**Background**

Wet benches and chemical supply cabinets need a hand-operated two-way diaphragm valve to shut off or throttle ultrapure water, hydrofluoric, hydrochloric and sulphuric acid, ammonia and peroxide. Operators work it in gloves. About 5,000 are needed a year. This is a premium product: cleanliness and safety come before price.

**Goals**

- Shut tight against 0.5 MPa at the inlet with 0.3 MPa at the outlet.
- Pass at least 50 l/min of water at 1 bar loss.
- Turn clockwise to shut, in two to four turns, with at most 2 N m, and hold any setting.
- Survive a 3 N m twist at either end of travel.
- Show from any side whether it is open.
- Hold back at most 1 ml when drained on a level panel.
- Let wear parts be changed without undoing the tube joints.

**Constraints**

- No metal, rubber or grease may touch the liquid. Outside metal must be shielded from fumes and splashes.
- Liquid 0 to 100 °C, surroundings 0 to 60 °C. Proof pressure is 1 MPa cold; working pressure may fall to 0.25 MPa at 100 °C.
- Two opposed ports for flared 3/4 in tube, 19.05 x 15.9 mm, with the trade's 1-20 UNEF union thread. Port axis at most 35 mm above the panel.
- Panels are drilled for two M5 screws, 70 mm apart across the flow.
- Liquid that passes the first barrier must leave by an M5 port, for the user's drain or leak sensor.
- At most 160 mm along the flow, 95 mm across and 140 mm high; at most 600 g.
- The maker has plastic welding, turning, compression and injection moulding, sheet cutting, milling, blow moulding and a clean assembly room. It buys castings, pressings, rubber parts and standard hardware.

# The design

## What the hand has to push against

Shutting is the main load case. On a ring seat of 17 mm bore with a 2 mm land:

- Inlet pressure on the 19 mm mean circle: 0.5 × π/4 × 19² = 142 N.
- Back pressure on the diaphragm, and bending it: about 220 N, an estimate to be tested.
- Sealing: 2 MPa on the 119 mm² land is 240 N.

The total is about 600 N. The other cases are 1 MPa proof with the valve open, and 3 N m at each end of travel.

## A raised seat and a drive that does not twist the web

| Choice | Option | Result |
|---|---|---|
| Closure | Diaphragm pressed over a weir | A 41 mm diaphragm carries 1320 mm² × 0.4 MPa mean = 530 N before any sealing load. Loses |
| | Poppet on a raised ring seat | About 360 N before sealing. Chosen |
| Drive | Knob fixed to a rising, turning stem | Needs a swivel, or it twists the thin web. Loses |
| | Turning sleeve, sliding stem | The stem only rises and falls. Chosen |
| Pitch | 1 mm | 4.5 turns to the seat, over the limit |
| | 3 mm | 1.5 turns, under the limit |
| | 1.5 mm | 3 turns. Chosen |
| Clamping | Plain bolts | Plastic that grows 0.6% between stiff bolts creeps, and is loose when cold. Loses |
| | Bolts on disc springs | The springs take the growth. Chosen |

The inlet runs to the centre and turns up through a tower to the seat. Liquid falls into the chamber round the tower and leaves opposite. With 4.5 mm of lift, the gap round the seat is π × 17 × 4.5 = 240 mm², more than the 177 mm² of a 15 mm port bore. The chamber floor slopes to the outlet.

## A web that bends both ways

Poppet, web and rim are one PTFE piece, so nothing slides in the liquid. The web is 0.4 mm thick and spans 13 mm, from a 15 mm waist to the 41 mm chamber. A flat web pushed down 5.1 mm would lengthen from 13 to 14 mm, or 7%. This one is made domed: its hub stands 2.5 mm above the rim when open and 2.6 mm below it at the shut stop, so its length hardly changes. Bending still strains its skin, by an estimated 7%. The stem's rounded foot and the retainer's cone back it under pressure.

The rim has a 1.29 mm tongue in a 1.2 mm groove, a 7% squeeze. On its dry side an O-ring, squeezed from 2 to 1.5 mm, keeps pressing the rim down. A second O-ring on the stem closes the room behind the web. Its only way out is a 1.2 mm hole to the M5 leak port.

Liquid that passes the tongue would run down outside the chamber wall into the body's cored spaces. A third O-ring, in the retainer's skirt, is squeezed against that wall from 1.5 to 1.2 mm and bars the way. A second 1.2 mm hole, outside the rim O-ring, leads the liquid to the same port. The body's ribs end 5 mm below its top, so that the seal runs unbroken above them.

## Turning torque into thrust

The M12 x 1.5 thread is left-hand, because the sleeve stays at one height and clockwise must push the stem down. With friction of 0.2 in the thread and 0.08 at the PTFE thrust washer:

600 N × (5.5 mm × 0.277 + 13.8 mm × 0.08) = 1.6 N m.

The 2.5° lead angle is far below the friction angle of about 13°, so the setting stays.

The stem's collar has flats 30 mm apart that slide between two cheeks of the retainer. It lands on the retainer 0.6 mm after the poppet first touches. The seat is expected to need 0.35 mm; the rest covers scatter and creep. At the open stop, stem and sleeve lock together and the cheeks take the whole twist: 3 N m over 18 mm long flats is 167 N on each. Buttresses tie the cheeks to the retainer's ring.

## Keeping plastic clamped when it grows

Four M4 bolts clamp 60 mm of plastic. If that warms by 60 K, it outgrows the steel by 60 × 1.05×10⁻⁴ × 60 = 0.38 mm. Each spring stack has five opposed packs of three discs, with 1 mm of travel. Drawn down 0.6 mm it gives about 500 N, so the four give 2000 N.

The bolts run inside closed bosses, with soft plugs over both ends. They screw into steel inserts whose flanges bear on the base from below.

## Materials and processes at 5,000 a year

Moulds pay here, and cutting the body from solid PFA would waste costly stock. Faces that set the seals are milled after moulding.

| Piece | Material | Process | What it asks of the shape |
|---|---|---|---|
| Body | PFA | Injection moulding with two side cores; mill seat, top, groove and the chamber wall's outer edge | Draft, cored spaces, open access from above |
| Base, bonnet | PVDF | Injection moulding | Ribs and pockets on the hidden side |
| Retainer | PVDF | Injection moulding; mill fits and O-ring groove, drill leak holes, drill and tap leak port | Stock on the fitting faces |
| Knob | PVDF | Injection moulding; drill and tap | Hub joined to skirt by ribs, grips along the pull |
| Diaphragm | PTFE | Turning, as PTFE cannot be injected | Round throughout, rounded web roots |
| Stem | PVDF | Turning; mill two flats | Thread reliefs |
| Drive sleeve | PEEK | Injection moulding on an unscrewing core | Drafted journal and flats |
| Union nuts | PFA | Injection moulding on an unscrewing core | Grips along the pull |
| Indicator | PP | Turning | Plain round shape |
| Indicator cap | PMP | Injection moulding | Even clear wall |
| Plugs | TPE | Injection moulding | Hollow, with a soft barb |
| Thrust washer | PTFE | Laser cutting | Flat ring |
| Labels | PET | Laser cutting | Thin film, curved on fitting |

Bought: M4 x 65 bolts, washers, disc springs, flanged M4 inserts, three FKM O-rings and a PEEK M3 set screw.

## Building it from two halves

1. Heat-set the inserts into the base, press in the lower plugs and set the body on top.
2. Put thrust washer and sleeve into the bonnet from below.
3. Fit the O-ring to the stem and push the stem into the retainer. Add the rim O-ring, screw on the diaphragm and press the third O-ring into the retainer's skirt.
4. Draw this cartridge into the bonnet by turning the sleeve, then screw in the indicator.
5. Lower the drive onto the body. Fit washers, springs and bolts, and tighten crosswise until each stack is 0.6 mm shorter.
6. Fit cap, knob, set screw, upper plugs, labels and union nuts.

For service, the upper plugs and bolts come out and the drive lifts off with the diaphragm.

## Check against the brief

| Target | Verdict |
|---|---|
| Tight at 0.5 / 0.3 MPa | To be tested; 2 MPa planned on the seat |
| 50 l/min at 1 bar | To be tested; a loss factor of 5 on a 15 mm bore gives 67 l/min |
| Clockwise to shut, two to four turns | Met: 3 to first touch; 3.7 to the hard stop with lost motion |
| At most 2 N m | To be tested; 1.6 N m calculated for 600 N. If the seat load grows with the squeeze, the hard stop takes 362 + 240 × 0.6 / 0.35 = 773 N, or 2.03 N m: over the limit, so the squeeze has to be worked out again |
| Holds its setting | Met by the lead angle |
| 3 N m at both ends | To be tested. Open: cheeks at an estimated 38 MPa, under PVDF's yield of about 50 at 20 °C but over its roughly 33 at 60 °C, so the 2.5 mm cheeks must be made stronger. Shut: about 1,140 N of thrust, more if friction is lower |
| Open or shut seen from any side | Met when fully open, with 4.8 mm of red above the knob. To be tested when barely open: 4.8 − 4.5 = 0.3 mm of red shows at first touch, and none at the shut stop. An indicator 0.5 mm shorter would be 0.2 mm below the knob's top at first touch, and a valve open by less than that would look shut. Scatter and creep at the seat can take 0.6 − 0.35 = 0.25 mm of the 0.3 mm, so whether the red can be read has to be tested on new and worn seats |
| At most 1 ml held back | Met by calculation if both ports drain: two pools, 0.4 to 0.5 mm deep, hold about 0.2 ml; clinging film not counted. Through the outlet alone, the raised seat holds back about 16 ml on the inlet side; the buyer has to be asked which way he drains |
| Wear parts changed in place | Met for diaphragm and O-rings; bolts are reached from above. The seat is one with the body, so its wear has to be tested |
| Wetted materials | Met: PFA and PTFE only |
| Metal shielded | To be tested; the joints between bosses have no gasket, and need one if fumes get in |
| 1 MPa proof | Missed at 0 °C: the bolts give 1600 N against 1320 + 500 = 1820 N. To be tested at 20 °C. The chamber wall sees 1 × 41 / (2 × 2.8) = 7.3 MPa beside the groove |
| Liquid 0 to 100 °C, surroundings 0 to 60 °C, 0.25 MPa when hot | To be tested |
| Ports, panel holes | Met: 1-20 UNEF, 70 mm; port axis 31 mm up |
| Leaks leave by an M5 port | Met for a leak through the web. Met in layout at the rim: the skirt's O-ring, squeezed by (1.5 − 1.2) / 1.5 = 20%, closes the gap between retainer and chamber wall, and the second hole leads to the port. How tight that O-ring is on the moulded wall has to be tested. Ammonia attacks common FKM, so a rubber that stands all the liquids has to be chosen for the leak seals |
| 160 x 95 x 140 mm | Met: 141 x 85 x 127.5 mm |
| 600 g | Met: 514 g |
| Premium cost | Not costed |

Weak spots I accept, or must cure, test or ask about:

- **Diaphragm life.** The web works past PTFE's linear range, so it is a wear part of unknown life. Before release, its strokes to a leak have to be counted, hot and cold, and a change interval set.
- **Bolt load at proof.** Pressure on 41 mm gives 1320 N and the rim O-ring about 500 N, against 2000 N. If liquid creeps under the rim to the tongue, pressure gives 1500 N and the margin is gone. If all the clamped plastic cools from 20 to 0 °C it shrinks by 0.13 mm, and the springs give only about 1600 N, too little for proof. Each pack needs more discs: pressure and O-ring can take 1500 + 500 = 2000 N at 0 °C, so the four stacks must give well over 2000 / 0.8 = 2500 N at 20 °C, as the O-ring's share is a guess. Five discs a pack would give 4 × 500 × 5/3 = 3300 N. Hot and nearly flat, though, each stack would then press about 1300 N on the 35 mm² under its insert's flange, or 37 MPa, too much for warm PVDF. Bolt length, room in the bonnet and creep under the inserts have to be worked out.
- **Spring travel.** The 0.38 mm of growth uses nearly all the 0.4 mm left, and a hotter body would press the discs flat. The stronger stack must also get more travel.
- **Knob grip.** On a smooth 36.5 mm rim 1.6 N m needs about 88 N, and wet gloves may slip. So 16 ribs, 1.25 mm high, run along the rim: they give the fingers an edge, and at their tips 82 N is enough. They have to be tried with wet gloves.
- **Lift.** The sleeve's 0.4 mm end play can cut the lift to 4.1 mm. The seat gap is then 219 mm², still above the port's.
- **View from above.** The red top shows in both positions, so the indicator must be read from the side. Whether that is enough is still to be asked of the buyer.

## Bolts too weak for proof in the cold

The stronger disc springs, the stronger cheeks and a rubber that stands all the liquids are not yet in the model that follows. They hold up release, and so do the tests of the diaphragm's life, the skirt's O-ring, the indicator and the knob's grip, as each fault can let acid reach the operator or keep him from stopping it.

design.py (build123d, millimetres) builds the pieces and their assembly, and ends with product, the parts list, where each made piece names the folder of its shop programs. Its other words: bodies: what moves as one, the first standing still; joins: how the copies of a body hold; joints: a tree, each at 0 in the pose drawn; stops: copies that meet at the end of a range; couples: gears, screws, belts and cables; order: each copy with the way it comes from, and how far; show: about six seconds of the product at work; stands: false if it is held, hung or bolted down; mounted: what a wall, door or bench holds; comes_out: pulls right out; flexes: a piece that bends as the hinge; yearly: how many are made in a year; spec: the ratings, loads, sizes and flows of such a product.

FILE: design.py
"""Manual two-way PFA diaphragm valve with 3/4 in flare ports, standing fully open."""
from math import ceil, radians, tan

from build123d import *


# Mouldings
DRAFT, BORE_DRAFT, WALL, RIB, EDGE, PLAY, STOCK = 0.7, 0.5, 3, 2, 0.8, 0.3, 0.3

# Base, body and bonnet share one outline
BODY_D, BOSS_D, BOLT_PITCH = 60, 13, 45
BASE_H, BODY_H, BONNET_H = 11, 45, 24
COLLAR_D, COLLAR_H, COLLAR_ROUND, ROOF = 47, 10, 3.5, 4
EAR_W, EAR_SPAN, EAR_ROUND = 22, 85, 3.5
MOUNT_D, MOUNT_PITCH = 5.5, 70  # ISO 273 clearance for ISO 4762 M5 screws on ISO 7089 washers
SPIGOT_D, SPIGOT_H = 42, 2  # centres the body on the base
LABEL_H, LABEL_ANGLE, FILM = 20, 62, 0.1

# Tie bolts ISO 4762 M4 draw the bonnet tight onto the body, through disc springs on ISO 7089 washers
BOLT_D, BOLT_THREAD, BOLT_L, BOLT_HOLE, HEAD_D, HEAD_H = 4, 0.7, 65, 4.5, 7, 4
WASHER_D, WASHER_T, HEAD_SEAT = 9, 0.8, 7.5  # the seat's height in the bonnet
# DIN 2093 A 8: drawn down by 0.6 of its 1 mm of travel a stack gives 500 N, and follows the plastics' growth and creep
DISC_D, DISC_BORE, DISC_T, DISC_CONE, NESTED, PACKS, PRELOAD = 8, 4.2, 0.4, 0.2, 3, 5, 0.6
INSERT_D, INSERT_L, INSERT_FLANGE_D, INSERT_FLANGE_T, INSERT_SEAT = 6, 7, 9, 0.8, 3.5  # heat-set from below
PLUG_D = 10
PLUG_H, PLUG_WALL, SHANK_D, BARB_D, BARB_FROM, BARB_TO = 2.5, 1.5, 10.2, 10.5, 1, 1.7

# Ports: flare fitting for 3/4 in tube, thread 1-20 UNEF; the user's tube, pinched between nose and nut, is the seal
PORT_Z, PORT_THREAD, PORT_PITCH = 31, 25.4, 1.27
THREAD_END, NOSE_END, NOSE_D, NOSE_CONE, PORT_BORE = 51, 66.5, 20.8, 1.4, 16.1
NUT_X, NUT_L, NUT_D, NUT_TIP_D, TUBE_HOLE = 33.5, 37, 33.5, 32, 19.4
NUT_FLANGE_D, NUT_FLANGE_H, NUT_BAND_H = 39.5, 2.5, 4
GRIP_D, GRIP_L, GRIP_W, GRIPS = 37, 21, 3, 16
NUT_THREAD_L, FLARE_ROOM, NUT_END = 19, 24, 3

# Inside of the body, heights from the port axis
CHAMBER_D, CHAMBER_OUT, SHELL_IN, RIBS, FLOOR, FALL_FROM, FALL_TO = 41, 49, 55, 8, 8, -6, 14
SEAT_H, SEAT_D, SEAT_LAND, SEAT_RISE, TOWER_D, DUCT_D, SWEEP = 15, 17, 2, 1.5, 23, 22, 2
GROOVE_D, GROOVE_W, GROOVE_H, GROOVE_LEAD, TONGUE_W = 45, 1.2, 2, 0.3, 1.29

# Diaphragm, heights from the body's top
RIM_T, WEB, WEB_SLOPE, CROWN_R, WEB_ROUND, ROOT_ROUND, HUB_H = 2, 0.4, 26, 6, 3, 0.8, 4.5
POPPET_D, POPPET_TIP, WAIST_D, WAIST_L, WAIST_FALL = 22, 2, 15, 3, 0.6
STUD_D, STUD_PITCH, STUD_DRILL, STUD_L = 8, 1.25, 6.8, 16
RIM_RING_D, RIM_RING_H = 44, 1.5  # an O-ring, squeezed 25%, keeps the rim pressed down and seals its dry side

# An O-ring in the retainer's skirt seals against the chamber wall, above the body's ribs, which end RIB_DROP below its top
SKIRT_RING_D, SKIRT_CORD, SKIRT_RING_H, SKIRT_GROOVE_D, SKIRT_GROOVE_W, SKIRT_LEAD, RIB_DROP = 49, 1.5, 4.8, 51.5, 2, 0.4, 5

# Drive: M12 x 1.5 left-hand, so that clockwise shuts; its lead of 2.5 degrees locks itself
DRIVE_D, DRIVE_PITCH, TURNS = 12, 1.5, 3
SEAT_SQUEEZE = 0.6  # loads the seat, with room for scatter and creep; then the stem's stop collar lands on the retainer
STEM_D, STOP_D, STOP_AF, STOP_T, NECK_L, STEM_L, TAP_SPARE = 28, 35, 30, 4, 3, 54, 2
BACKING_R, BACKING_SLOPE = 12, 30  # the stem's rounded foot, on which the web unrolls
ORING_D, ORING_CORD, ORING_H, ORING_GROOVE, LEAD_IN = 25, 2, 9.5, 2.6, 1
SLEEVE_D, SLEEVE_AF, SLEEVE_BORE, SLEEVE_THREAD_FROM, SLEEVE_THREAD_TO = 21, 18, 13, 3.5, 27.5
FLANGE_D, FLANGE_T, THRUST_T, END_PLAY = 34, 4, 1, 0.4
KEY_W, KEY_H, SKIRT_T, SKIRT_H, DECK_H, GUIDE_W, GUIDE_T, BUTTRESS_W = 3, 4, 2, 9, 4, 23, 2.5, 4.5
LEAK_D, LEAK_DRILL, LEAK_L, LEAK_BOSS, VENT_D, VENT_H = 5, 4.2, 5, 9, 1.2, 5.5  # M5 leak port over the inlet
SET_D, SET_L, SET_H, SET_POINT, DIMPLE_D, DIMPLE_H = 3, 10, 9, 2, 3.3, 1.2  # ISO 4026 at the knob's rear

# Knob, and the indicator under its clear cap
KNOB_D, KNOB_GRIP_D, KNOB_H, KNOB_ROUND, KNOB_GAP = 36.5, 39, 30.5, 1.5, 0.7
KNOB_WALL, HUB_D, HUB_FROM, SET_RIB = 2.5, 25.5, 3, 5
INDICATOR_D, INDICATOR_L = 12, 11.5  # still shows 0.3 mm of red when the poppet first touches
PEG_D, PEG_PITCH, PEG_DRILL, PEG_L = 6, 1, 5, 12
CAP_D, CAP_H, CAP_WALL = 15, 10.8, 1.1
FOOT_D, FOOT_AF, FOOT_H = 20, 17.3, 1.7  # the cap's foot, trapped between sleeve and knob

# Sizes that follow from those above
STROKE = TURNS * DRIVE_PITCH
TRAVEL = STROKE + SEAT_SQUEEZE
RIM_Z = BASE_H + BODY_H
BODY_TOP, BODY_FOOT = RIM_Z - PORT_Z, PORT_Z - BASE_H
POPPET_FACE = SEAT_H + STROKE - BODY_TOP
RETAINER_Z, STEM_Z = RIM_Z + RIM_T, RIM_Z + HUB_H
COLLAR_TOP = RIM_Z + BONNET_H + COLLAR_H
SLEEVE_Z, KNOB_Z = COLLAR_TOP - ROOF - THRUST_T - FLANGE_T, COLLAR_TOP + KNOB_GAP
SLEEVE_L = KNOB_Z + KNOB_H - KNOB_WALL - PLAY - FOOT_H - SLEEVE_Z
SHOULDER = SLEEVE_Z - STEM_Z
SLEEVE_FLATS = KNOB_Z + HUB_FROM - SLEEVE_Z
RING_H, GUIDE_H = BONNET_H - WALL - RIM_T, SLEEVE_Z - END_PLAY - RETAINER_Z
STOP_H, LEAK_X = SLEEVE_Z - STOP_T - TRAVEL - RETAINER_Z, PLAY - BODY_D / 2
STACK_Z, STACK_H = RIM_Z + HEAD_SEAT + WASHER_T, PACKS * (NESTED * DISC_T + DISC_CONE) - PRELOAD
BOLTS = [(x * BOLT_PITCH / 2, y * BOLT_PITCH / 2) for x in (-1, 1) for y in (-1, 1)]
SLOPE = tan(radians(DRAFT))
LABEL_R = BODY_D / 2 - SLOPE * BONNET_H / 2
DIMPLE_Y, DIMPLE_Z = SLEEVE_AF / 2 - SLOPE * (SET_H - HUB_FROM), KNOB_Z + SET_H - SLEEVE_Z
SET_TIP = DIMPLE_Y - DIMPLE_H
ON_END = (Align.CENTER, Align.CENTER, Align.MIN)


def level(z, way=1):
    """A level plane that faces up (1) or down (-1)."""
    return Plane((0, 0, z), x_dir=(1, 0, 0), z_dir=(0, 0, way))


def profile(*corners):
    """A sketch in the XZ plane through corners (x, z), or (x, z, radius) where one is rounded."""
    with BuildSketch(Plane.XZ) as sketch:
        Polygon(*[c[:2] for c in corners], align=None)
        for x, z, radius in (c for c in corners if len(c) == 3):
            fillet(sketch.vertices().sort_by_distance((x, z, 0))[0], radius)
    return sketch.sketch


def drafted(inner_d, outer_d, root, tip, rounded=0):
    """The section of a ring, or of a pin if inner_d is 0, that thins from root to tip by the draft."""
    lean, radius = SLOPE * abs(tip - root), [rounded] if rounded else []
    inside = (inner_d / 2 + lean, tip, *radius) if inner_d else (0, tip)
    return profile((inner_d / 2, root), (outer_d / 2, root), (outer_d / 2 - lean, tip, *radius), inside)


def tapered(plan, root, tip):
    """A sketch extruded from the height root to tip, with draft on its sides."""
    prisms = extrude(Pos(Z=root) * plan, tip - root, dir=(0, 0, 1), mode=Mode.PRIVATE).solids()
    neutral = level(root, 1 if tip > root else -1)
    return [prism.draft(prism.faces().filter_by(Plane.XY, reverse=True), neutral, DRAFT) for prism in prisms]


def two_flats(d, across):
    with BuildSketch() as sketch:
        Circle(d / 2)
        Rectangle(2 * d, across, mode=Mode.INTERSECT)
    return sketch.sketch


def at_bolts(d):
    with BuildSketch() as sketch, Locations(*BOLTS):
        Circle(d / 2)
    return sketch.sketch


def outline():
    """The round housing with its four bolt bosses."""
    with BuildSketch() as sketch:
        Circle(BODY_D / 2)
        add(at_bolts(BOSS_D))
        fillet([v for v in sketch.vertices() if Vector(v).length < BODY_D / 2 + 1 and abs(v.Y) > 1], EDGE)
    return sketch.sketch


def make_base():
    with BuildSketch() as plan:
        RectangleRounded(EAR_W, EAR_SPAN, EAR_ROUND)
        add(outline())
        fillet([v for v in plan.vertices() if abs(v.X) < EAR_W / 2 + 1 and abs(v.Y) < BODY_D / 2], RIB)
    with BuildSketch() as pockets:  # cored from below between ribs
        Circle(BODY_D / 2 - WALL)
        RectangleRounded(EAR_W - 2 * WALL, EAR_SPAN - 2 * WALL, EDGE)
        Circle(SPIGOT_D / 2 + RIB, mode=Mode.SUBTRACT)
        Circle(SPIGOT_D / 2)
        add(at_bolts(BOSS_D - 2 * PLAY), mode=Mode.SUBTRACT)
        with GridLocations(0, MOUNT_PITCH / 2, 1, 3):
            Circle(MOUNT_D / 2 + RIB + PLAY, mode=Mode.SUBTRACT)
        with PolarLocations(0, 4, angular_range=180):
            Rectangle(MOUNT_PITCH, RIB, mode=Mode.SUBTRACT)
        Circle(MOUNT_D / 2)
    with BuildPart() as base:
        add(tapered(plan.sketch, 0, BASE_H))
        fillet(base.faces().filter_by(Plane.XY).edges(), EDGE)
        add(tapered(pockets.sketch, 0, BASE_H - WALL), mode=Mode.SUBTRACT)
        revolve(drafted(SPIGOT_D - 2 * RIB, SPIGOT_D - PLAY, BASE_H, BASE_H + SPIGOT_H))
        with GridLocations(0, MOUNT_PITCH, 1, 2):
            Cone(MOUNT_D / 2 + SLOPE * BASE_H, MOUNT_D / 2, BASE_H, align=ON_END, mode=Mode.SUBTRACT)
        with Locations(*BOLTS):
            Cylinder(PLUG_D / 2, PLUG_H, align=ON_END, mode=Mode.SUBTRACT)
            Cylinder((INSERT_FLANGE_D + PLAY) / 2, INSERT_SEAT, align=ON_END, mode=Mode.SUBTRACT)
            Hole(INSERT_D / 2)
    return base.part


def ring_room(outer_d, mouth, drop):
    """The room round the tower, from its mouth to a face that lies drop under the chamber's floor.
    The floor falls from the inlet's duct to the outlet, so that the chamber drains."""
    high, low, r = WALL / 2 - drop, -FLOOR - drop, BODY_D / 2
    with BuildPart() as room:
        revolve(Rot(Z=180) * drafted(TOWER_D, outer_d, mouth, -mouth))
        extrude(profile((-r, mouth), (-r, high), (FALL_FROM, high, FLOOR), (FALL_TO, low, FLOOR), (r, low), (r, mouth)),
                r, both=True, mode=Mode.INTERSECT)
        Cylinder(DUCT_D / 2, r, rotation=(0, -90, 0), align=ON_END, mode=Mode.SUBTRACT)
    return room.part


def wet_rooms():
    """The bore under the seat, and the chamber."""
    return [revolve(drafted(0, SEAT_D, SEAT_H, -FLOOR, SWEEP), mode=Mode.PRIVATE), ring_room(CHAMBER_D, BODY_TOP, 0)]


def port_bores():
    """The inlet, on the left, runs in to the seat bore; the outlet only to the chamber."""
    return [profile((side * NOSE_END, 0), (side * NOSE_END, PORT_BORE / 2),
                    (end, PORT_BORE / 2 - tan(radians(BORE_DRAFT)) * (NOSE_END - end)), (end, 0))
            for side, end in ((-1, 0), (1, (TOWER_D + CHAMBER_D) / 4))]


def make_body(grooved=True):
    with BuildSketch() as slots:  # cored from both ends between chamber wall and shell
        Circle(SHELL_IN / 2)
        Circle(CHAMBER_OUT / 2, mode=Mode.SUBTRACT)
    with BuildSketch() as ribs, PolarLocations((CHAMBER_OUT + SHELL_IN) / 4, RIBS):
        Rectangle((SHELL_IN - CHAMBER_OUT) / 2 + RIB, RIB)
    tip = NOSE_D / 2 - SLOPE * (NOSE_END - THREAD_END)
    port = profile((0, 0), (0, PORT_THREAD / 2), (THREAD_END - 1, PORT_THREAD / 2), (THREAD_END, PORT_THREAD / 2 - 1),
                   (THREAD_END, NOSE_D / 2), (NOSE_END - NOSE_CONE, tip, 1), (NOSE_END, tip - NOSE_CONE), (NOSE_END, 0))
    with BuildPart() as ports:
        revolve([port.face(), port.face().mirror(Plane.YZ)], Axis.X)
        Hole(BODY_D / 2 - 1)
        Cylinder(DUCT_D / 2, BODY_D, rotation=(0, 90, 0))
    with BuildPart() as body:
        for end in (BODY_TOP, -BODY_FOOT):
            add(tapered(outline(), 0, end))
            add(tapered(slots.sketch, end, 0), mode=Mode.SUBTRACT)
            add(tapered(ribs.sketch, 0, min(end, BODY_TOP - RIB_DROP)))
            add(tapered(at_bolts(BOLT_HOLE + 2 * SLOPE * abs(end)), end, 0), mode=Mode.SUBTRACT)
        add(ports.part)
        add(ring_room(SPIGOT_D, -BODY_FOOT, WALL), mode=Mode.SUBTRACT)
        # The tower's hollow foot stands on the base, which takes the seat load
        revolve(drafted(0, TOWER_D - 2 * WALL, -BODY_FOOT, -FLOOR - WALL), mode=Mode.SUBTRACT)
        add(wet_rooms(), mode=Mode.SUBTRACT)
        revolve(profile((0, SEAT_H), (SEAT_D / 2 + SEAT_LAND, SEAT_H), (TOWER_D / 2 + 1, SEAT_H - SEAT_RISE),
                        (TOWER_D / 2 + 1, BODY_TOP), (0, BODY_TOP)), mode=Mode.SUBTRACT)
        for bore in port_bores():
            revolve(bore, Axis.X, mode=Mode.SUBTRACT)
        if grooved:  # takes the diaphragm's tongue, which the chamfers lead in
            with BuildSketch(level(BODY_TOP, -1)):
                Circle((GROOVE_D + GROOVE_W) / 2)
                Circle((GROOVE_D - GROOVE_W) / 2, mode=Mode.SUBTRACT)
            extrude(amount=GROOVE_H, mode=Mode.SUBTRACT)
            chamfer(body.edges(Select.LAST).group_by(Axis.Z)[-1], GROOVE_LEAD)
            inner, outer = CHAMBER_OUT / 2 - SKIRT_LEAD, CHAMBER_OUT / 2 + SKIRT_LEAD  # leads the wall into the skirt's O-ring
            revolve(profile((inner, BODY_TOP), (outer, BODY_TOP), (outer, BODY_TOP - 2 * SKIRT_LEAD)), mode=Mode.SUBTRACT)
    return body.part


def leak_window():
    """The notch in the bonnet's edge through which the retainer's leak port comes out"""
    with BuildSketch() as window, Locations((LEAK_X, 0)):
        Rectangle(3 * WALL, LEAK_BOSS + PLAY)
    return tapered(window.sketch, 0, RIM_T + VENT_H + LEAK_BOSS / 2 + PLAY)


def make_bonnet():
    top, ceiling, collar_in = BONNET_H + COLLAR_H, BONNET_H - WALL, COLLAR_D - 2 * WALL
    with BuildPart() as bonnet:
        add(tapered(outline(), 0, BONNET_H))
        revolve(drafted(0, COLLAR_D, BONNET_H, top, COLLAR_ROUND))
        fillet(bonnet.faces().filter_by(Plane.XY).sort_by(Axis.Z)[1].edges(), EDGE)
        revolve(drafted(0, BODY_D - 2 * WALL, 0, ceiling, EDGE), mode=Mode.SUBTRACT)
        revolve(drafted(0, collar_in, ceiling, top - ROOF, 1.5), mode=Mode.SUBTRACT)
        revolve(drafted(0, SLEEVE_D + PLAY, top - ROOF - THRUST_T, top), mode=Mode.SUBTRACT)
        with BuildSketch() as keys, PolarLocations(collar_in / 2 + PLAY, 4):  # keys for the retainer
            Rectangle(BODY_D / 2 - COLLAR_D / 2, KEY_W, align=(Align.MIN, Align.CENTER))
        add(tapered(keys.sketch, ceiling, ceiling - KEY_H))
        add(tapered(at_bolts(BOSS_D - 2 * PLAY), ceiling, RIM_T + DECK_H + PLAY))  # the bosses' inner sides
        add(leak_window(), mode=Mode.SUBTRACT)
        with Locations(*[(x, y, BONNET_H) for x, y in BOLTS]):
            Hole(PLUG_D / 2, PLUG_H)
        add(tapered(at_bolts(WASHER_D + 1.5 * PLAY), BONNET_H - PLUG_H, HEAD_SEAT), mode=Mode.SUBTRACT)
        add(tapered(at_bolts(BOLT_HOLE + PLAY), 0, HEAD_SEAT), mode=Mode.SUBTRACT)
    return bonnet.part


def make_retainer(machined=True):
    stock, bore, recess = 0 if machined else STOCK, STEM_D + PLAY, CHAMBER_OUT + PLAY
    tube_d, ring_d, guide_af = STEM_D + 2 * WALL, CHAMBER_OUT - 2 * WALL, STOP_AF + PLAY - 2 * stock
    inner = STEM_D / 2 - 1
    dome = (CHAMBER_D / 2 - inner) * tan(radians(WEB_SLOPE)) + PLAY
    with BuildPart() as retainer:
        # The rim clamp, and the cone that backs the outer half of the web
        revolve(profile((inner, dome), (CHAMBER_D / 2, 0, WEB_ROUND), (recess / 2, 0), (recess / 2, DECK_H), (inner, DECK_H)))
        revolve(drafted(ring_d, CHAMBER_OUT, 1, RING_H + stock))
        revolve(drafted(0, tube_d, dome, STOP_H + stock))  # its top stops the stem's collar
        revolve(drafted(ring_d, recess + 2 * SKIRT_T, 0, DECK_H, EDGE))
        revolve(drafted(recess, recess + 2 * SKIRT_T, 0, -SKIRT_H))  # centres it on the chamber wall
        # Two cheeks keep the collar from turning, and carry the sleeve. At the open stop they take the knob's
        # whole torque: buttresses tie their ends to the ring, and their tips stand in the bonnet's bore
        for outer_d, top in ((ring_d + WALL, RING_H - PLAY), (COLLAR_D - 2 * WALL - PLAY, GUIDE_H)):
            with BuildSketch() as guides:
                Rectangle(GUIDE_W, STOP_AF + PLAY + 2 * GUIDE_T)
                with GridLocations(GUIDE_W - BUTTRESS_W, 0, 2, 1):
                    Rectangle(BUTTRESS_W, outer_d)
                Circle(outer_d / 2, mode=Mode.INTERSECT)
                Rectangle(outer_d, bore, mode=Mode.SUBTRACT)
            add(tapered(guides.sketch, dome, top))
        with BuildSketch() as between:
            Rectangle(GUIDE_W + 1, guide_af)
        extrude(Pos(Z=GUIDE_H) * between.sketch, STOP_H + stock - GUIDE_H, taper=0 if machined else DRAFT, mode=Mode.SUBTRACT)
        with BuildSketch() as ribs, PolarLocations((tube_d + ring_d) / 4, RIBS):
            Rectangle((ring_d - tube_d) / 2 + RIB, RIB)
        add(tapered(ribs.sketch, dome, STOP_H - 0.5))
        with BuildSketch() as keyways, PolarLocations(CHAMBER_OUT / 2, 4):
            Rectangle(3 * WALL, KEY_W + PLAY)
        add(tapered(keyways.sketch, RING_H + STOCK, RING_H - KEY_H - PLAY), mode=Mode.SUBTRACT)
        with BuildSketch() as notches, PolarLocations(recess / 2, RIBS):  # sit over the body's ribs: no torque reaches the rim
            Rectangle(3 * SKIRT_T, RIB - 2 * SLOPE * (BODY_TOP - SKIRT_H) + PLAY)
        add(tapered(notches.sketch, -SKIRT_H, PLAY - RIM_T - RIB_DROP), mode=Mode.SUBTRACT)
        with BuildSketch() as boss, Locations((LEAK_X, 0)):
            Rectangle(-LEAK_X - ring_d / 2 - 1, LEAK_BOSS, align=(Align.MIN, Align.CENTER))
        for end in (VENT_H + LEAK_BOSS / 2, PLAY - RIM_T):
            add(tapered(boss.sketch, 0, end))
        with BuildSketch() as duct, Locations((-(tube_d + ring_d) / 4, 0)):
            Rectangle((ring_d - tube_d) / 2 + RIB, VENT_D + WALL)
        add(tapered(duct.sketch, dome, VENT_H + RIB))
        Cylinder(recess / 2, SKIRT_H, rotation=(180, 0, 0), align=ON_END, mode=Mode.SUBTRACT)
        revolve(drafted(RIM_RING_D, recess, 0, RIM_RING_H, PLAY), mode=Mode.SUBTRACT)
        revolve(drafted(0, bore - STOCK, 0, GUIDE_H), mode=Mode.SUBTRACT)
        fillet(retainer.edges().filter_by(GeomType.CIRCLE).sort_by_distance((0, 0, 0))[0], 1.5)
        if machined:
            with Locations((0, 0, STOP_H)):  # the guide bore, with a lead-in for the stem's O-ring
                CounterSinkHole(bore / 2, bore / 2 + LEAD_IN * tan(radians(30)), counter_sink_angle=60)
            with Locations(Plane((LEAK_X, 0, VENT_H), z_dir=(-1, 0, 0))):  # the only way out of the room behind the web
                CounterBoreHole(LEAK_DRILL / 2, LEAK_D / 2, LEAK_L, LEAK_L + TAP_SPARE)
                Hole(VENT_D / 2, -LEAK_X)
            with Locations((0, 0, -SKIRT_RING_H)):  # the groove for the skirt's O-ring
                Cylinder(SKIRT_GROOVE_D / 2, SKIRT_GROOVE_W, mode=Mode.SUBTRACT)
            with Locations((VENT_D / 2 + PLAY / 6 - recess / 2, 0, 0)):  # from outside the rim O-ring up to the leak port
                Cylinder(VENT_D / 2, VENT_H, align=ON_END, mode=Mode.SUBTRACT)
    return retainer.part


def stud(d, pitch, start, end):
    """Corners of an outside thread: a relief at the shoulder and a chamfer at the tip."""
    depth = round(0.65 * pitch, 1)
    root, relief = d / 2 - depth, start + 1.5 * pitch
    return [(root, start), (root, relief), (d / 2, relief + depth), (d / 2, end - depth), (root, end)]


def diaphragm_corners():
    """The section from the poppet's tip to the stud: poppet, its waist, wet side of the web, rim, and dry side.
    The web leaves the waist level, and falls over a wide crown to the rim."""
    edge, inner, outer = CHAMBER_D / 2, (GROOVE_D - TONGUE_W) / 2, (GROOVE_D + TONGUE_W) / 2
    fall, under = tan(radians(WEB_SLOPE)), HUB_H - WEB
    dry = edge - (HUB_H - RIM_T) / fall
    wet, back = dry - WEB * tan(radians(WEB_SLOPE / 2)), under - ROOT_ROUND - WAIST_L
    tip = PLAY - GROOVE_H  # the tongue is squeezed 7% between its flanks and stays off the groove's floor
    return ([(0, POPPET_FACE - POPPET_TIP), (SEAT_D / 2 - 1, POPPET_FACE), (POPPET_D / 2, POPPET_FACE, PLAY)],
            [(POPPET_D / 2, back - WAIST_FALL), (WAIST_D / 2, back), (WAIST_D / 2, under, ROOT_ROUND)],
            [(wet, under, CROWN_R - WEB), (edge, under - fall * (edge - wet), ROOT_ROUND), (edge, 0), (inner, 0), (inner, tip, PLAY)],
            [(outer, tip, PLAY), (outer, 0), (CHAMBER_OUT / 2, 0)],
            [(CHAMBER_OUT / 2, RIM_T), (edge, RIM_T, WEB_ROUND), (dry, HUB_H, CROWN_R)])


def make_diaphragm():
    poppet, waist, wet, rim, dry = diaphragm_corners()
    top = HUB_H + STUD_L
    with BuildPart() as diaphragm:
        revolve(profile(*poppet, *waist, *wet, *rim, *dry, *stud(STUD_D, STUD_PITCH, HUB_H, top), (0, top)))
    return diaphragm.part


def stem_foot():
    """Corners of the foot, which bears on the poppet's waist and curves away behind the web."""
    heel = WAIST_D / 2 + BACKING_R * tan(radians(BACKING_SLOPE / 2))
    return [(heel, 0, BACKING_R), (STEM_D / 2, (STEM_D / 2 - heel) * tan(radians(BACKING_SLOPE)), EDGE)]


def make_stem():
    r, groove, neck = STEM_D / 2, (ORING_H - ORING_GROOVE / 2, ORING_H + ORING_GROOVE / 2), SHOULDER + NECK_L
    stop = SHOULDER - STOP_T
    with BuildPart() as stem:
        revolve(profile((0, 0), *stem_foot(),
                        (r, groove[0]), (ORING_D / 2, groove[0]), (ORING_D / 2, groove[1]), (r, groove[1]),
                        (r, stop), (STOP_D / 2, stop), (STOP_D / 2, SHOULDER), (DRIVE_D / 2, SHOULDER), (DRIVE_D / 2, neck),
                        *stud(DRIVE_D, DRIVE_PITCH, neck, STEM_L), (0, STEM_L)))
        with BuildSketch(level(stop)), GridLocations(0, STOP_AF + STOP_D, 1, 2):
            Rectangle(STOP_D, STOP_D)
        extrude(amount=STOP_T, mode=Mode.SUBTRACT)
        with Locations(level(0, -1)):  # tapped for the diaphragm
            CounterBoreHole(STUD_DRILL / 2, STUD_D / 2, STUD_L + TAP_SPARE, STUD_L + 2 * TAP_SPARE)
        with Locations(level(STEM_L)):  # tapped for the indicator
            CounterBoreHole(PEG_DRILL / 2, PEG_D / 2, PEG_L + TAP_SPARE, PEG_L + 2 * TAP_SPARE)
    return stem.part


def dimple(reach):
    """A flat-ended pin that enters the sleeve's rear flat and stands out by reach."""
    with BuildPart() as point, Locations(Plane((0, SET_TIP, DIMPLE_Z), z_dir=(0, 1, 0))):
        Cylinder(DIMPLE_D / 2, DIMPLE_H + reach, align=ON_END)
    return point.part


def make_drive_sleeve():
    with BuildPart() as sleeve:
        revolve(drafted(0, FLANGE_D, 0, FLANGE_T))
        revolve(drafted(0, SLEEVE_D, FLANGE_T, SLEEVE_FLATS))
        add(tapered(two_flats(SLEEVE_D - PLAY, SLEEVE_AF), SLEEVE_FLATS, SLEEVE_L))
        revolve(drafted(0, SLEEVE_BORE, 0, SLEEVE_THREAD_FROM), mode=Mode.SUBTRACT)
        revolve(drafted(0, SLEEVE_BORE, SLEEVE_L, SLEEVE_THREAD_TO), mode=Mode.SUBTRACT)
        Hole(DRIVE_D / 2)
        add(dimple(DIMPLE_H), mode=Mode.SUBTRACT)  # takes the set screw's point, so that the knob cannot be pulled off
    return sleeve.part


def make_knob(drilled=True):
    ceiling, inside = KNOB_H - KNOB_WALL, KNOB_D - 2 * KNOB_WALL
    with BuildPart() as knob:
        revolve(drafted(0, KNOB_D, 0, KNOB_H, KNOB_ROUND))
        revolve(drafted(0, inside, 0, ceiling, EDGE), mode=Mode.SUBTRACT)
        revolve(drafted(0, HUB_D, ceiling, HUB_FROM))  # hub and ribs
        with BuildSketch() as ribs, PolarLocations(0, 2, 45, 180):
            Rectangle(KNOB_D - KNOB_WALL, 0.6 * KNOB_WALL)
        add(tapered(ribs.sketch, ceiling, SET_H))
        with BuildSketch() as screw_rib, Locations((0, (HUB_D + inside) / 4)):
            Rectangle(SET_RIB + PLAY, (inside - HUB_D) / 2 + KNOB_WALL)
        add(tapered(screw_rib.sketch, ceiling, SET_H - SET_D))
        with BuildSketch() as grips, PolarLocations(KNOB_GRIP_D / 2, GRIPS, 180 / GRIPS):  # the set screw goes in between two
            RectangleRounded(WALL, GRIP_W, EDGE, align=(Align.MAX, Align.CENTER))
        add(tapered(grips.sketch, 0, KNOB_H - 2 * KNOB_ROUND))
        add(tapered(two_flats(SLEEVE_D, SLEEVE_AF + PLAY), HUB_FROM, ceiling), mode=Mode.SUBTRACT)
        Hole((CAP_D + PLAY) / 2)
        if drilled:
            with Locations(Plane((0, 0, SET_H), z_dir=(0, 1, 0))):
                Cylinder(SET_D / 2, KNOB_D, align=ON_END, mode=Mode.SUBTRACT)
    return knob.part


def make_union_nut():
    shoulder = NUT_L - NUT_END
    with BuildPart() as nut:
        revolve(drafted(0, NUT_FLANGE_D, 0, NUT_FLANGE_H, EDGE))
        revolve(drafted(0, GRIP_D + PLAY, 0, NUT_BAND_H))
        revolve(drafted(0, NUT_D, 0, GRIP_L + EDGE, EDGE))
        revolve(drafted(0, NUT_TIP_D, GRIP_L, NUT_L, 1.5))
        with BuildSketch() as grips, PolarLocations(GRIP_D / 2, GRIPS):
            RectangleRounded(WALL, GRIP_W, EDGE, align=(Align.MAX, Align.CENTER))
        add(tapered(grips.sketch, 0, GRIP_L))
        room = FLARE_ROOM / 2 - SLOPE * (shoulder - NUT_THREAD_L)
        cone = room - TUBE_HOLE / 2  # at 45 degrees, parallel to the nose's
        revolve(profile((0, 0), (PORT_THREAD / 2 + 0.5, 0), (PORT_THREAD / 2, 0.5), (PORT_THREAD / 2, NUT_THREAD_L),
                        (FLARE_ROOM / 2, NUT_THREAD_L), (room, shoulder - cone, 1), (TUBE_HOLE / 2, shoulder, EDGE),
                        (TUBE_HOLE / 2, NUT_L - 1), (TUBE_HOLE / 2 + 0.5, NUT_L), (0, NUT_L)), mode=Mode.SUBTRACT)
    return nut.part


def make_indicator():
    with BuildPart() as indicator:
        revolve(profile((0, INDICATOR_L), (INDICATOR_D / 2, INDICATOR_L, 0.5), (INDICATOR_D / 2, 0),
                        *[(r, -z) for r, z in stud(PEG_D, PEG_PITCH, 0, PEG_L)], (0, -PEG_L)))
    return indicator.part


def make_indicator_cap():
    with BuildPart() as cap:
        extrude(two_flats(FOOT_D, FOOT_AF), FOOT_H)
        revolve(drafted(0, CAP_D, FOOT_H, CAP_H, CAP_WALL))
        revolve(drafted(0, CAP_D - 2 * CAP_WALL, 0, CAP_H - CAP_WALL, 0.5), mode=Mode.SUBTRACT)
    return cap.part


def make_plug():
    with BuildPart() as plug:
        revolve(profile((0, 0), (PLUG_D / 2 - PLAY, 0), (BARB_D / 2, BARB_FROM), (BARB_D / 2, BARB_TO),
                        (SHANK_D / 2, BARB_TO), (SHANK_D / 2, PLUG_H, PLAY), (0, PLUG_H)))
        revolve(drafted(0, PLUG_D - 2 * PLUG_WALL, 0, PLUG_H - PLUG_WALL, 0.5), mode=Mode.SUBTRACT)
    return plug.part


def make_label():
    with BuildPart() as label:
        with BuildSketch(Plane.XZ.rotated((0, 0, -LABEL_ANGLE / 2))), Locations((LABEL_R + FILM / 2, 0)):
            Rectangle(FILM, LABEL_H)
        revolve(revolution_arc=LABEL_ANGLE)
    return label.part


def flat_ring(outer_d, inner_d, thickness):
    with BuildPart() as ring:
        Cylinder(outer_d / 2, thickness, align=ON_END)
        Hole(inner_d / 2)
    return ring.part


def make_thrust_washer():
    return flat_ring(FLANGE_D, SLEEVE_D + PLAY, THRUST_T)


def make_washer():
    return flat_ring(WASHER_D, 4.3, WASHER_T)


def make_tie_bolt():
    with BuildPart() as bolt:
        Cylinder(HEAD_D / 2, HEAD_H, align=ON_END)
        with Locations(level(0, -1)):
            Cylinder(BOLT_D / 2, BOLT_L, align=ON_END)
        with BuildSketch(level(HEAD_H, -1)):
            RegularPolygon(1.5, 6, major_radius=False)
        extrude(amount=2.2, mode=Mode.SUBTRACT)
    return bolt.part


def make_disc_springs():
    return flat_ring(DISC_D, DISC_BORE, STACK_H)


def make_insert():
    with BuildPart() as insert:
        Cylinder(INSERT_D / 2, INSERT_L, align=ON_END)
        with Locations(level(0, -1)):
            Cylinder(INSERT_FLANGE_D / 2, INSERT_FLANGE_T, align=ON_END)
        Hole(BOLT_D / 2)
    return insert.part


def make_set_screw():
    with BuildPart() as screw:
        with Locations(level(0, -1)):
            Cylinder(SET_D / 2, SET_L, align=ON_END)
        chamfer(screw.edges().sort_by(Axis.Z)[0], (SET_D - SET_POINT) / 2)
        with BuildSketch(level(0, -1)):
            RegularPolygon(SET_D / 4, 6, major_radius=False)
        extrude(amount=2, mode=Mode.SUBTRACT)
    return screw.part


def make_o_ring(bore=ORING_D, cord=ORING_CORD):
    with BuildPart() as ring:
        Torus((bore + cord) / 2, cord / 2)
    return ring.part


def make_rim_o_ring():
    return make_o_ring(RIM_RING_D)


def make_skirt_o_ring():
    return make_o_ring(SKIRT_RING_D, SKIRT_CORD)


if __name__ == "__main__":
    union_nut, plug, label = make_union_nut(), make_plug(), make_label()
    bolt, springs, washer, insert = make_tie_bolt(), make_disc_springs(), make_washer(), make_insert()
    assembly = Compound(children=[
        Location((0, 0, 0)) * make_base(),  # Base-1
        Location((0, 0, PORT_Z)) * make_body(),  # Body-1
        Location((0, 0, RIM_Z)) * make_diaphragm(),  # Diaphragm-1
        Location((0, 0, RETAINER_Z + RIM_RING_H / 2)) * make_rim_o_ring(),  # Rim O-ring-1
        Location((0, 0, RETAINER_Z - SKIRT_RING_H)) * make_skirt_o_ring(),  # Skirt O-ring-1
        Location((0, 0, RETAINER_Z)) * make_retainer(),  # Retainer-1
        Location((0, 0, RIM_Z)) * make_bonnet(),  # Bonnet-1
        Location((0, 0, STEM_Z)) * make_stem(),  # Stem-1
        Location((0, 0, STEM_Z + ORING_H)) * make_o_ring(),  # O-ring-1
        Location((0, 0, STEM_Z + STEM_L)) * make_indicator(),  # Indicator-1
        Location((0, 0, SLEEVE_Z)) * make_drive_sleeve(),  # Drive sleeve-1
        Location((0, 0, SLEEVE_Z + FLANGE_T)) * make_thrust_washer(),  # Thrust washer-1
        Location((0, 0, KNOB_Z)) * make_knob(),  # Knob-1
        Location((0, SET_TIP + SET_L, KNOB_Z + SET_H), (-90, 0, 0)) * make_set_screw(),  # Set screw-1
        Location((0, 0, SLEEVE_Z + SLEEVE_L)) * make_indicator_cap(),  # Indicator cap-1
        *[Location((side * NUT_X, 0, PORT_Z), (0, side * 90, 0)) * union_nut for side in (-1, 1)],  # Union nut
        *[Location((x, y, STACK_Z + STACK_H)) * bolt for x, y in BOLTS],  # Tie bolt
        *[Location((x, y, STACK_Z)) * springs for x, y in BOLTS],  # Disc springs
        *[Location((x, y, RIM_Z + HEAD_SEAT)) * washer for x, y in BOLTS],  # Washer
        *[Location((x, y, INSERT_SEAT)) * insert for x, y in BOLTS],  # Insert
        *[Location((x, y, RIM_Z + BONNET_H - PLUG_H)) * plug for x, y in BOLTS],  # Plug
        *[Location((x, y, PLUG_H), (180, 0, 0)) * plug for x, y in BOLTS],  # Plug
        *[Location((0, 0, RIM_Z + BONNET_H / 2), turn) * Rot(0, -DRAFT, 0) * label for turn in (-90, 0)],  # Label
    ])

UP, DOWN = [0, 0, 1], [0, 0, -1]
SHUT = -round(360 * TRAVEL / DRIVE_PITCH)


def copies(name, first, last):
    return [f"{name}-{n}" for n in range(first, last + 1)]


def thread(male, d, pitch, start, end, axis=UP, **more):
    return {"male": male, "d": d, "pitch": pitch, "from": [start * a for a in axis], "to": [end * a for a in axis], **more}


product = {
    "name": "PFA manual diaphragm valve",
    "yearly": 5000,
    "pieces": {
        "Base": {"folder": "base", "material": "PVDF", "finish": "#f3f1ec plastic"},
        "Body": {"folder": "body", "material": "PFA", "finish": "#efeeec plastic",
                 "threads": [thread(True, PORT_THREAD, PORT_PITCH, BODY_D / 2 + 1, THREAD_END, (side, 0, 0)) for side in (-1, 1)]},
        "Bonnet": {"folder": "bonnet", "material": "PVDF", "finish": "#f3f1ec plastic"},
        "Retainer": {"folder": "retainer", "material": "PVDF", "finish": "#f3f1ec plastic"},
        "Diaphragm": {"folder": "diaphragm", "material": "PTFE", "finish": "white plastic",  # modified PTFE
                      "threads": [thread(True, STUD_D, STUD_PITCH, HUB_H, HUB_H + STUD_L)]},
        "Stem": {"folder": "stem", "material": "PVDF", "finish": "#f3f1ec plastic",
                 "threads": [thread(False, STUD_D, STUD_PITCH, 0, STUD_L + TAP_SPARE),
                             thread(True, DRIVE_D, DRIVE_PITCH, SHOULDER + NECK_L, STEM_L, left=True),
                             thread(False, PEG_D, PEG_PITCH, STEM_L, STEM_L - PEG_L - TAP_SPARE)]},
        "Drive sleeve": {"folder": "drive_sleeve", "material": "PEEK", "finish": "#cdbf9f plastic",
                         "threads": [thread(False, DRIVE_D, DRIVE_PITCH, SLEEVE_THREAD_FROM, SLEEVE_THREAD_TO, left=True)]},
        "Thrust washer": {"folder": "thrust_washer", "material": "PTFE", "finish": "white plastic"},
        "Knob": {"folder": "knob", "material": "PVDF", "finish": "#f6f5ef plastic"},
        "Indicator": {"folder": "indicator", "material": "PP", "finish": "#9c2238 plastic",
                      "threads": [thread(True, PEG_D, PEG_PITCH, 0, -PEG_L)]},
        "Indicator cap": {"folder": "indicator_cap", "material": "PMP", "finish": "clear"},
        "Union nut": {"folder": "union_nut", "material": "PFA", "finish": "#f7f7f4 plastic",
                      "threads": [thread(False, PORT_THREAD, PORT_PITCH, 0, NUT_THREAD_L)]},
        "Plug": {"folder": "plug", "material": "TPE", "finish": "#f3f1ec plastic"},
        "Label": {"folder": "label", "material": "PET", "finish": "black plastic"},
        "Tie bolt": {"bought": f"ISO4762 M{BOLT_D}x{BOLT_L}", "material": "stainless steel 316",
                     "finish": "#7fa3c8 paint"},
        "Washer": {"bought": f"ISO7089 M{BOLT_D}", "material": "stainless steel 316"},
        "Disc springs": {"bought": f"disc spring stack DIN 2093 A, {DISC_D} x {DISC_BORE} x {DISC_T}, {PACKS} opposed packs of {NESTED}, "
                                   f"free height {STACK_H + PRELOAD:g}", "material": "stainless spring steel 301", "grams": 1.7},
        "Insert": {"bought": f"flanged heat-set insert M{BOLT_D} x {INSERT_L}, knurled", "material": "stainless steel 316", "grams": 1.2,
                   "threads": [thread(False, BOLT_D, BOLT_THREAD, INSERT_L, -INSERT_FLANGE_T)]},
        "Set screw": {"bought": f"ISO4026 M{SET_D}x{SET_L}", "material": "PEEK", "finish": "#cdbf9f plastic"},
        "O-ring": {"bought": f"ORING {ORING_D}x{ORING_CORD}", "material": "rubber FKM"},
        "Rim O-ring": {"bought": f"ORING {RIM_RING_D}x{ORING_CORD}", "material": "rubber FKM"},
        "Skirt O-ring": {"bought": f"ORING {SKIRT_RING_D}x{SKIRT_CORD}", "material": "rubber FKM"},
    },
    "bodies": {
        "frame": ["Base-1"],
        "knob": ["Knob-1", "Drive sleeve-1", "Set screw-1", "Indicator cap-1"],
        "stem": ["Stem-1", "O-ring-1", "Indicator-1", "Diaphragm-1"],  # the diaphragm's rim stays with the frame
        "inlet nut": ["Union nut-1"],
        "outlet nut": ["Union nut-2"],
    },
    "joins": [
        *[[name, "Bonnet-1", "glue"] for name in copies("Label", 1, 2)],  # self-adhesive film
        *[[name, "Bonnet-1", "press"] for name in copies("Plug", 1, 4)],
        *[[name, "Base-1", "press"] for name in copies("Insert", 1, 4) + copies("Plug", 5, 8)],
    ],
    "joints": [
        {"name": "knob", "type": "hinge", "on": "frame", "moves": "knob", "at": [0, 0, KNOB_Z], "axis": UP,
         "range": [SHUT, 0]},  # the sleeve's end play adds a quarter turn of lost motion
        {"name": "lift", "type": "slide", "on": "frame", "moves": "stem", "at": [0, 0, STEM_Z], "axis": UP,
         "range": [-TRAVEL, 0], "flexes": "Diaphragm-1"},  # only its web bends, and is no spring
        # At 0 a nut grips the user's tube; with no tube it runs a little further in
        *[{"name": name, "type": "screw", "on": "frame", "moves": name, "at": [side * NUT_X, 0, PORT_Z],
           "axis": [side, 0, 0], "pitch": PORT_PITCH, "range": [0, 360 * ceil((THREAD_END - NUT_X) / PORT_PITCH)], "comes_out": True}
          for name, side in (("inlet nut", -1), ("outlet nut", 1))],
    ],
    "couples": [{"follows": "lift", "drive": "knob", "ratio": DRIVE_PITCH / 360, "left": True,
                 "between": ["Stem-1", "Drive sleeve-1"]}],
    "stops": [{"joint": "lift", "at": -TRAVEL, "between": ["Stem-1", "Retainer-1"]},
              {"joint": "lift", "at": 0, "between": ["Stem-1", "Drive sleeve-1"]}],
    "order": [
        {"put": ["Base-1"]},
        {"put": copies("Insert", 1, 4), "from": DOWN, "travel": 15},
        {"put": copies("Plug", 5, 8), "from": DOWN, "travel": 10},
        {"put": ["Body-1"], "from": UP, "travel": 20},
        {"group": "drive", "steps": [
            {"put": ["Bonnet-1"]},
            {"put": ["Thrust washer-1"], "from": DOWN, "travel": 40},
            {"put": ["Drive sleeve-1"], "from": DOWN, "travel": 60},
            {"group": "cartridge", "steps": [
                {"put": ["Retainer-1"]},
                {"group": "stem", "steps": [{"put": ["Stem-1"]}, {"put": ["O-ring-1"], "from": DOWN, "travel": 15}]},
                {"put": ["@stem"], "from": UP, "travel": 25},
                {"put": ["Rim O-ring-1"], "from": DOWN, "travel": 10},
                {"put": ["Diaphragm-1"], "from": DOWN, "travel": 25},  # turned by its poppet's side while the stem is pushed down
                {"put": ["Skirt O-ring-1"], "from": DOWN, "travel": 15}]},
            {"put": ["@cartridge"], "from": DOWN, "travel": 65},  # drawn in by turning the sleeve
            {"put": ["Indicator-1"], "from": UP, "travel": 25}]},
        {"put": ["@drive"], "from": UP, "travel": 25},
        {"put": copies("Washer", 1, 4), "from": UP, "travel": 20},
        {"put": copies("Disc springs", 1, 4), "from": UP, "travel": 20},
        {"put": copies("Tie bolt", 1, 4), "from": UP, "travel": 85},
        {"put": ["Indicator cap-1"], "from": UP, "travel": 15},
        {"put": ["Knob-1"], "from": UP, "travel": 45},
        {"put": ["Set screw-1"], "from": [0, 1, 0], "travel": 20},
        {"put": copies("Plug", 1, 4), "from": UP, "travel": 10},
        {"put": ["Label-1"], "from": [0, -1, 0], "travel": 15},
        {"put": ["Label-2"], "from": [1, 0, 0], "travel": 15},
        {"put": ["Union nut-1"], "from": [-1, 0, 0], "travel": 40},
        {"put": ["Union nut-2"], "from": [1, 0, 0], "travel": 40},
    ],
    "show": [{"move": {"knob": SHUT}, "seconds": 3}, {"move": {"knob": 0}, "seconds": 3}],
    "stands": False, "mounted": ["Base-1"],
    "spec": {
        "size": [2 * (NUT_X + NUT_L), EAR_SPAN, SLEEVE_Z + SLEEVE_L + CAP_H],
        "grams": 514, "wetted": ["Body-1", "Diaphragm-1"],
        "bar": 5, "range_c": [0, 100],  # 5 bar when cold, about half of it when hot
        "meets": ["ultrapure water", "HF", "HCl", "H2SO4", "NH4OH", "H2O2"],
        "mates": [*[["Body-1", "flare 3/4 male, 1-20 UNEF", [side * NOSE_END, 0, PORT_Z], [side, 0, 0]] for side in (-1, 1)],
                  ["Base-1", f"holes {MOUNT_PITCH}"], ["Retainer-1", f"M{LEAK_D}", [LEAK_X, 0, RETAINER_Z + VENT_H], [-1, 0, 0]]],
        "flows": [{"of": "water", "bar": 5, "in": [1 - NOSE_END, 0, PORT_Z], "out": [NOSE_END - 1, 0, PORT_Z],
                   "open": {"knob": 0}, "shut": {"knob": SHUT}, "bore": 15}],
        "work": [{"drive": "knob", "by": "hand", "out": "lift", "travel": TRAVEL, "newtons": 600}],
        "loads": [{"in": "Body-1", "bar": 10}, {"joint": "knob", "newton_metres": 3}],  # cold proof; a hand's full twist
    },
}
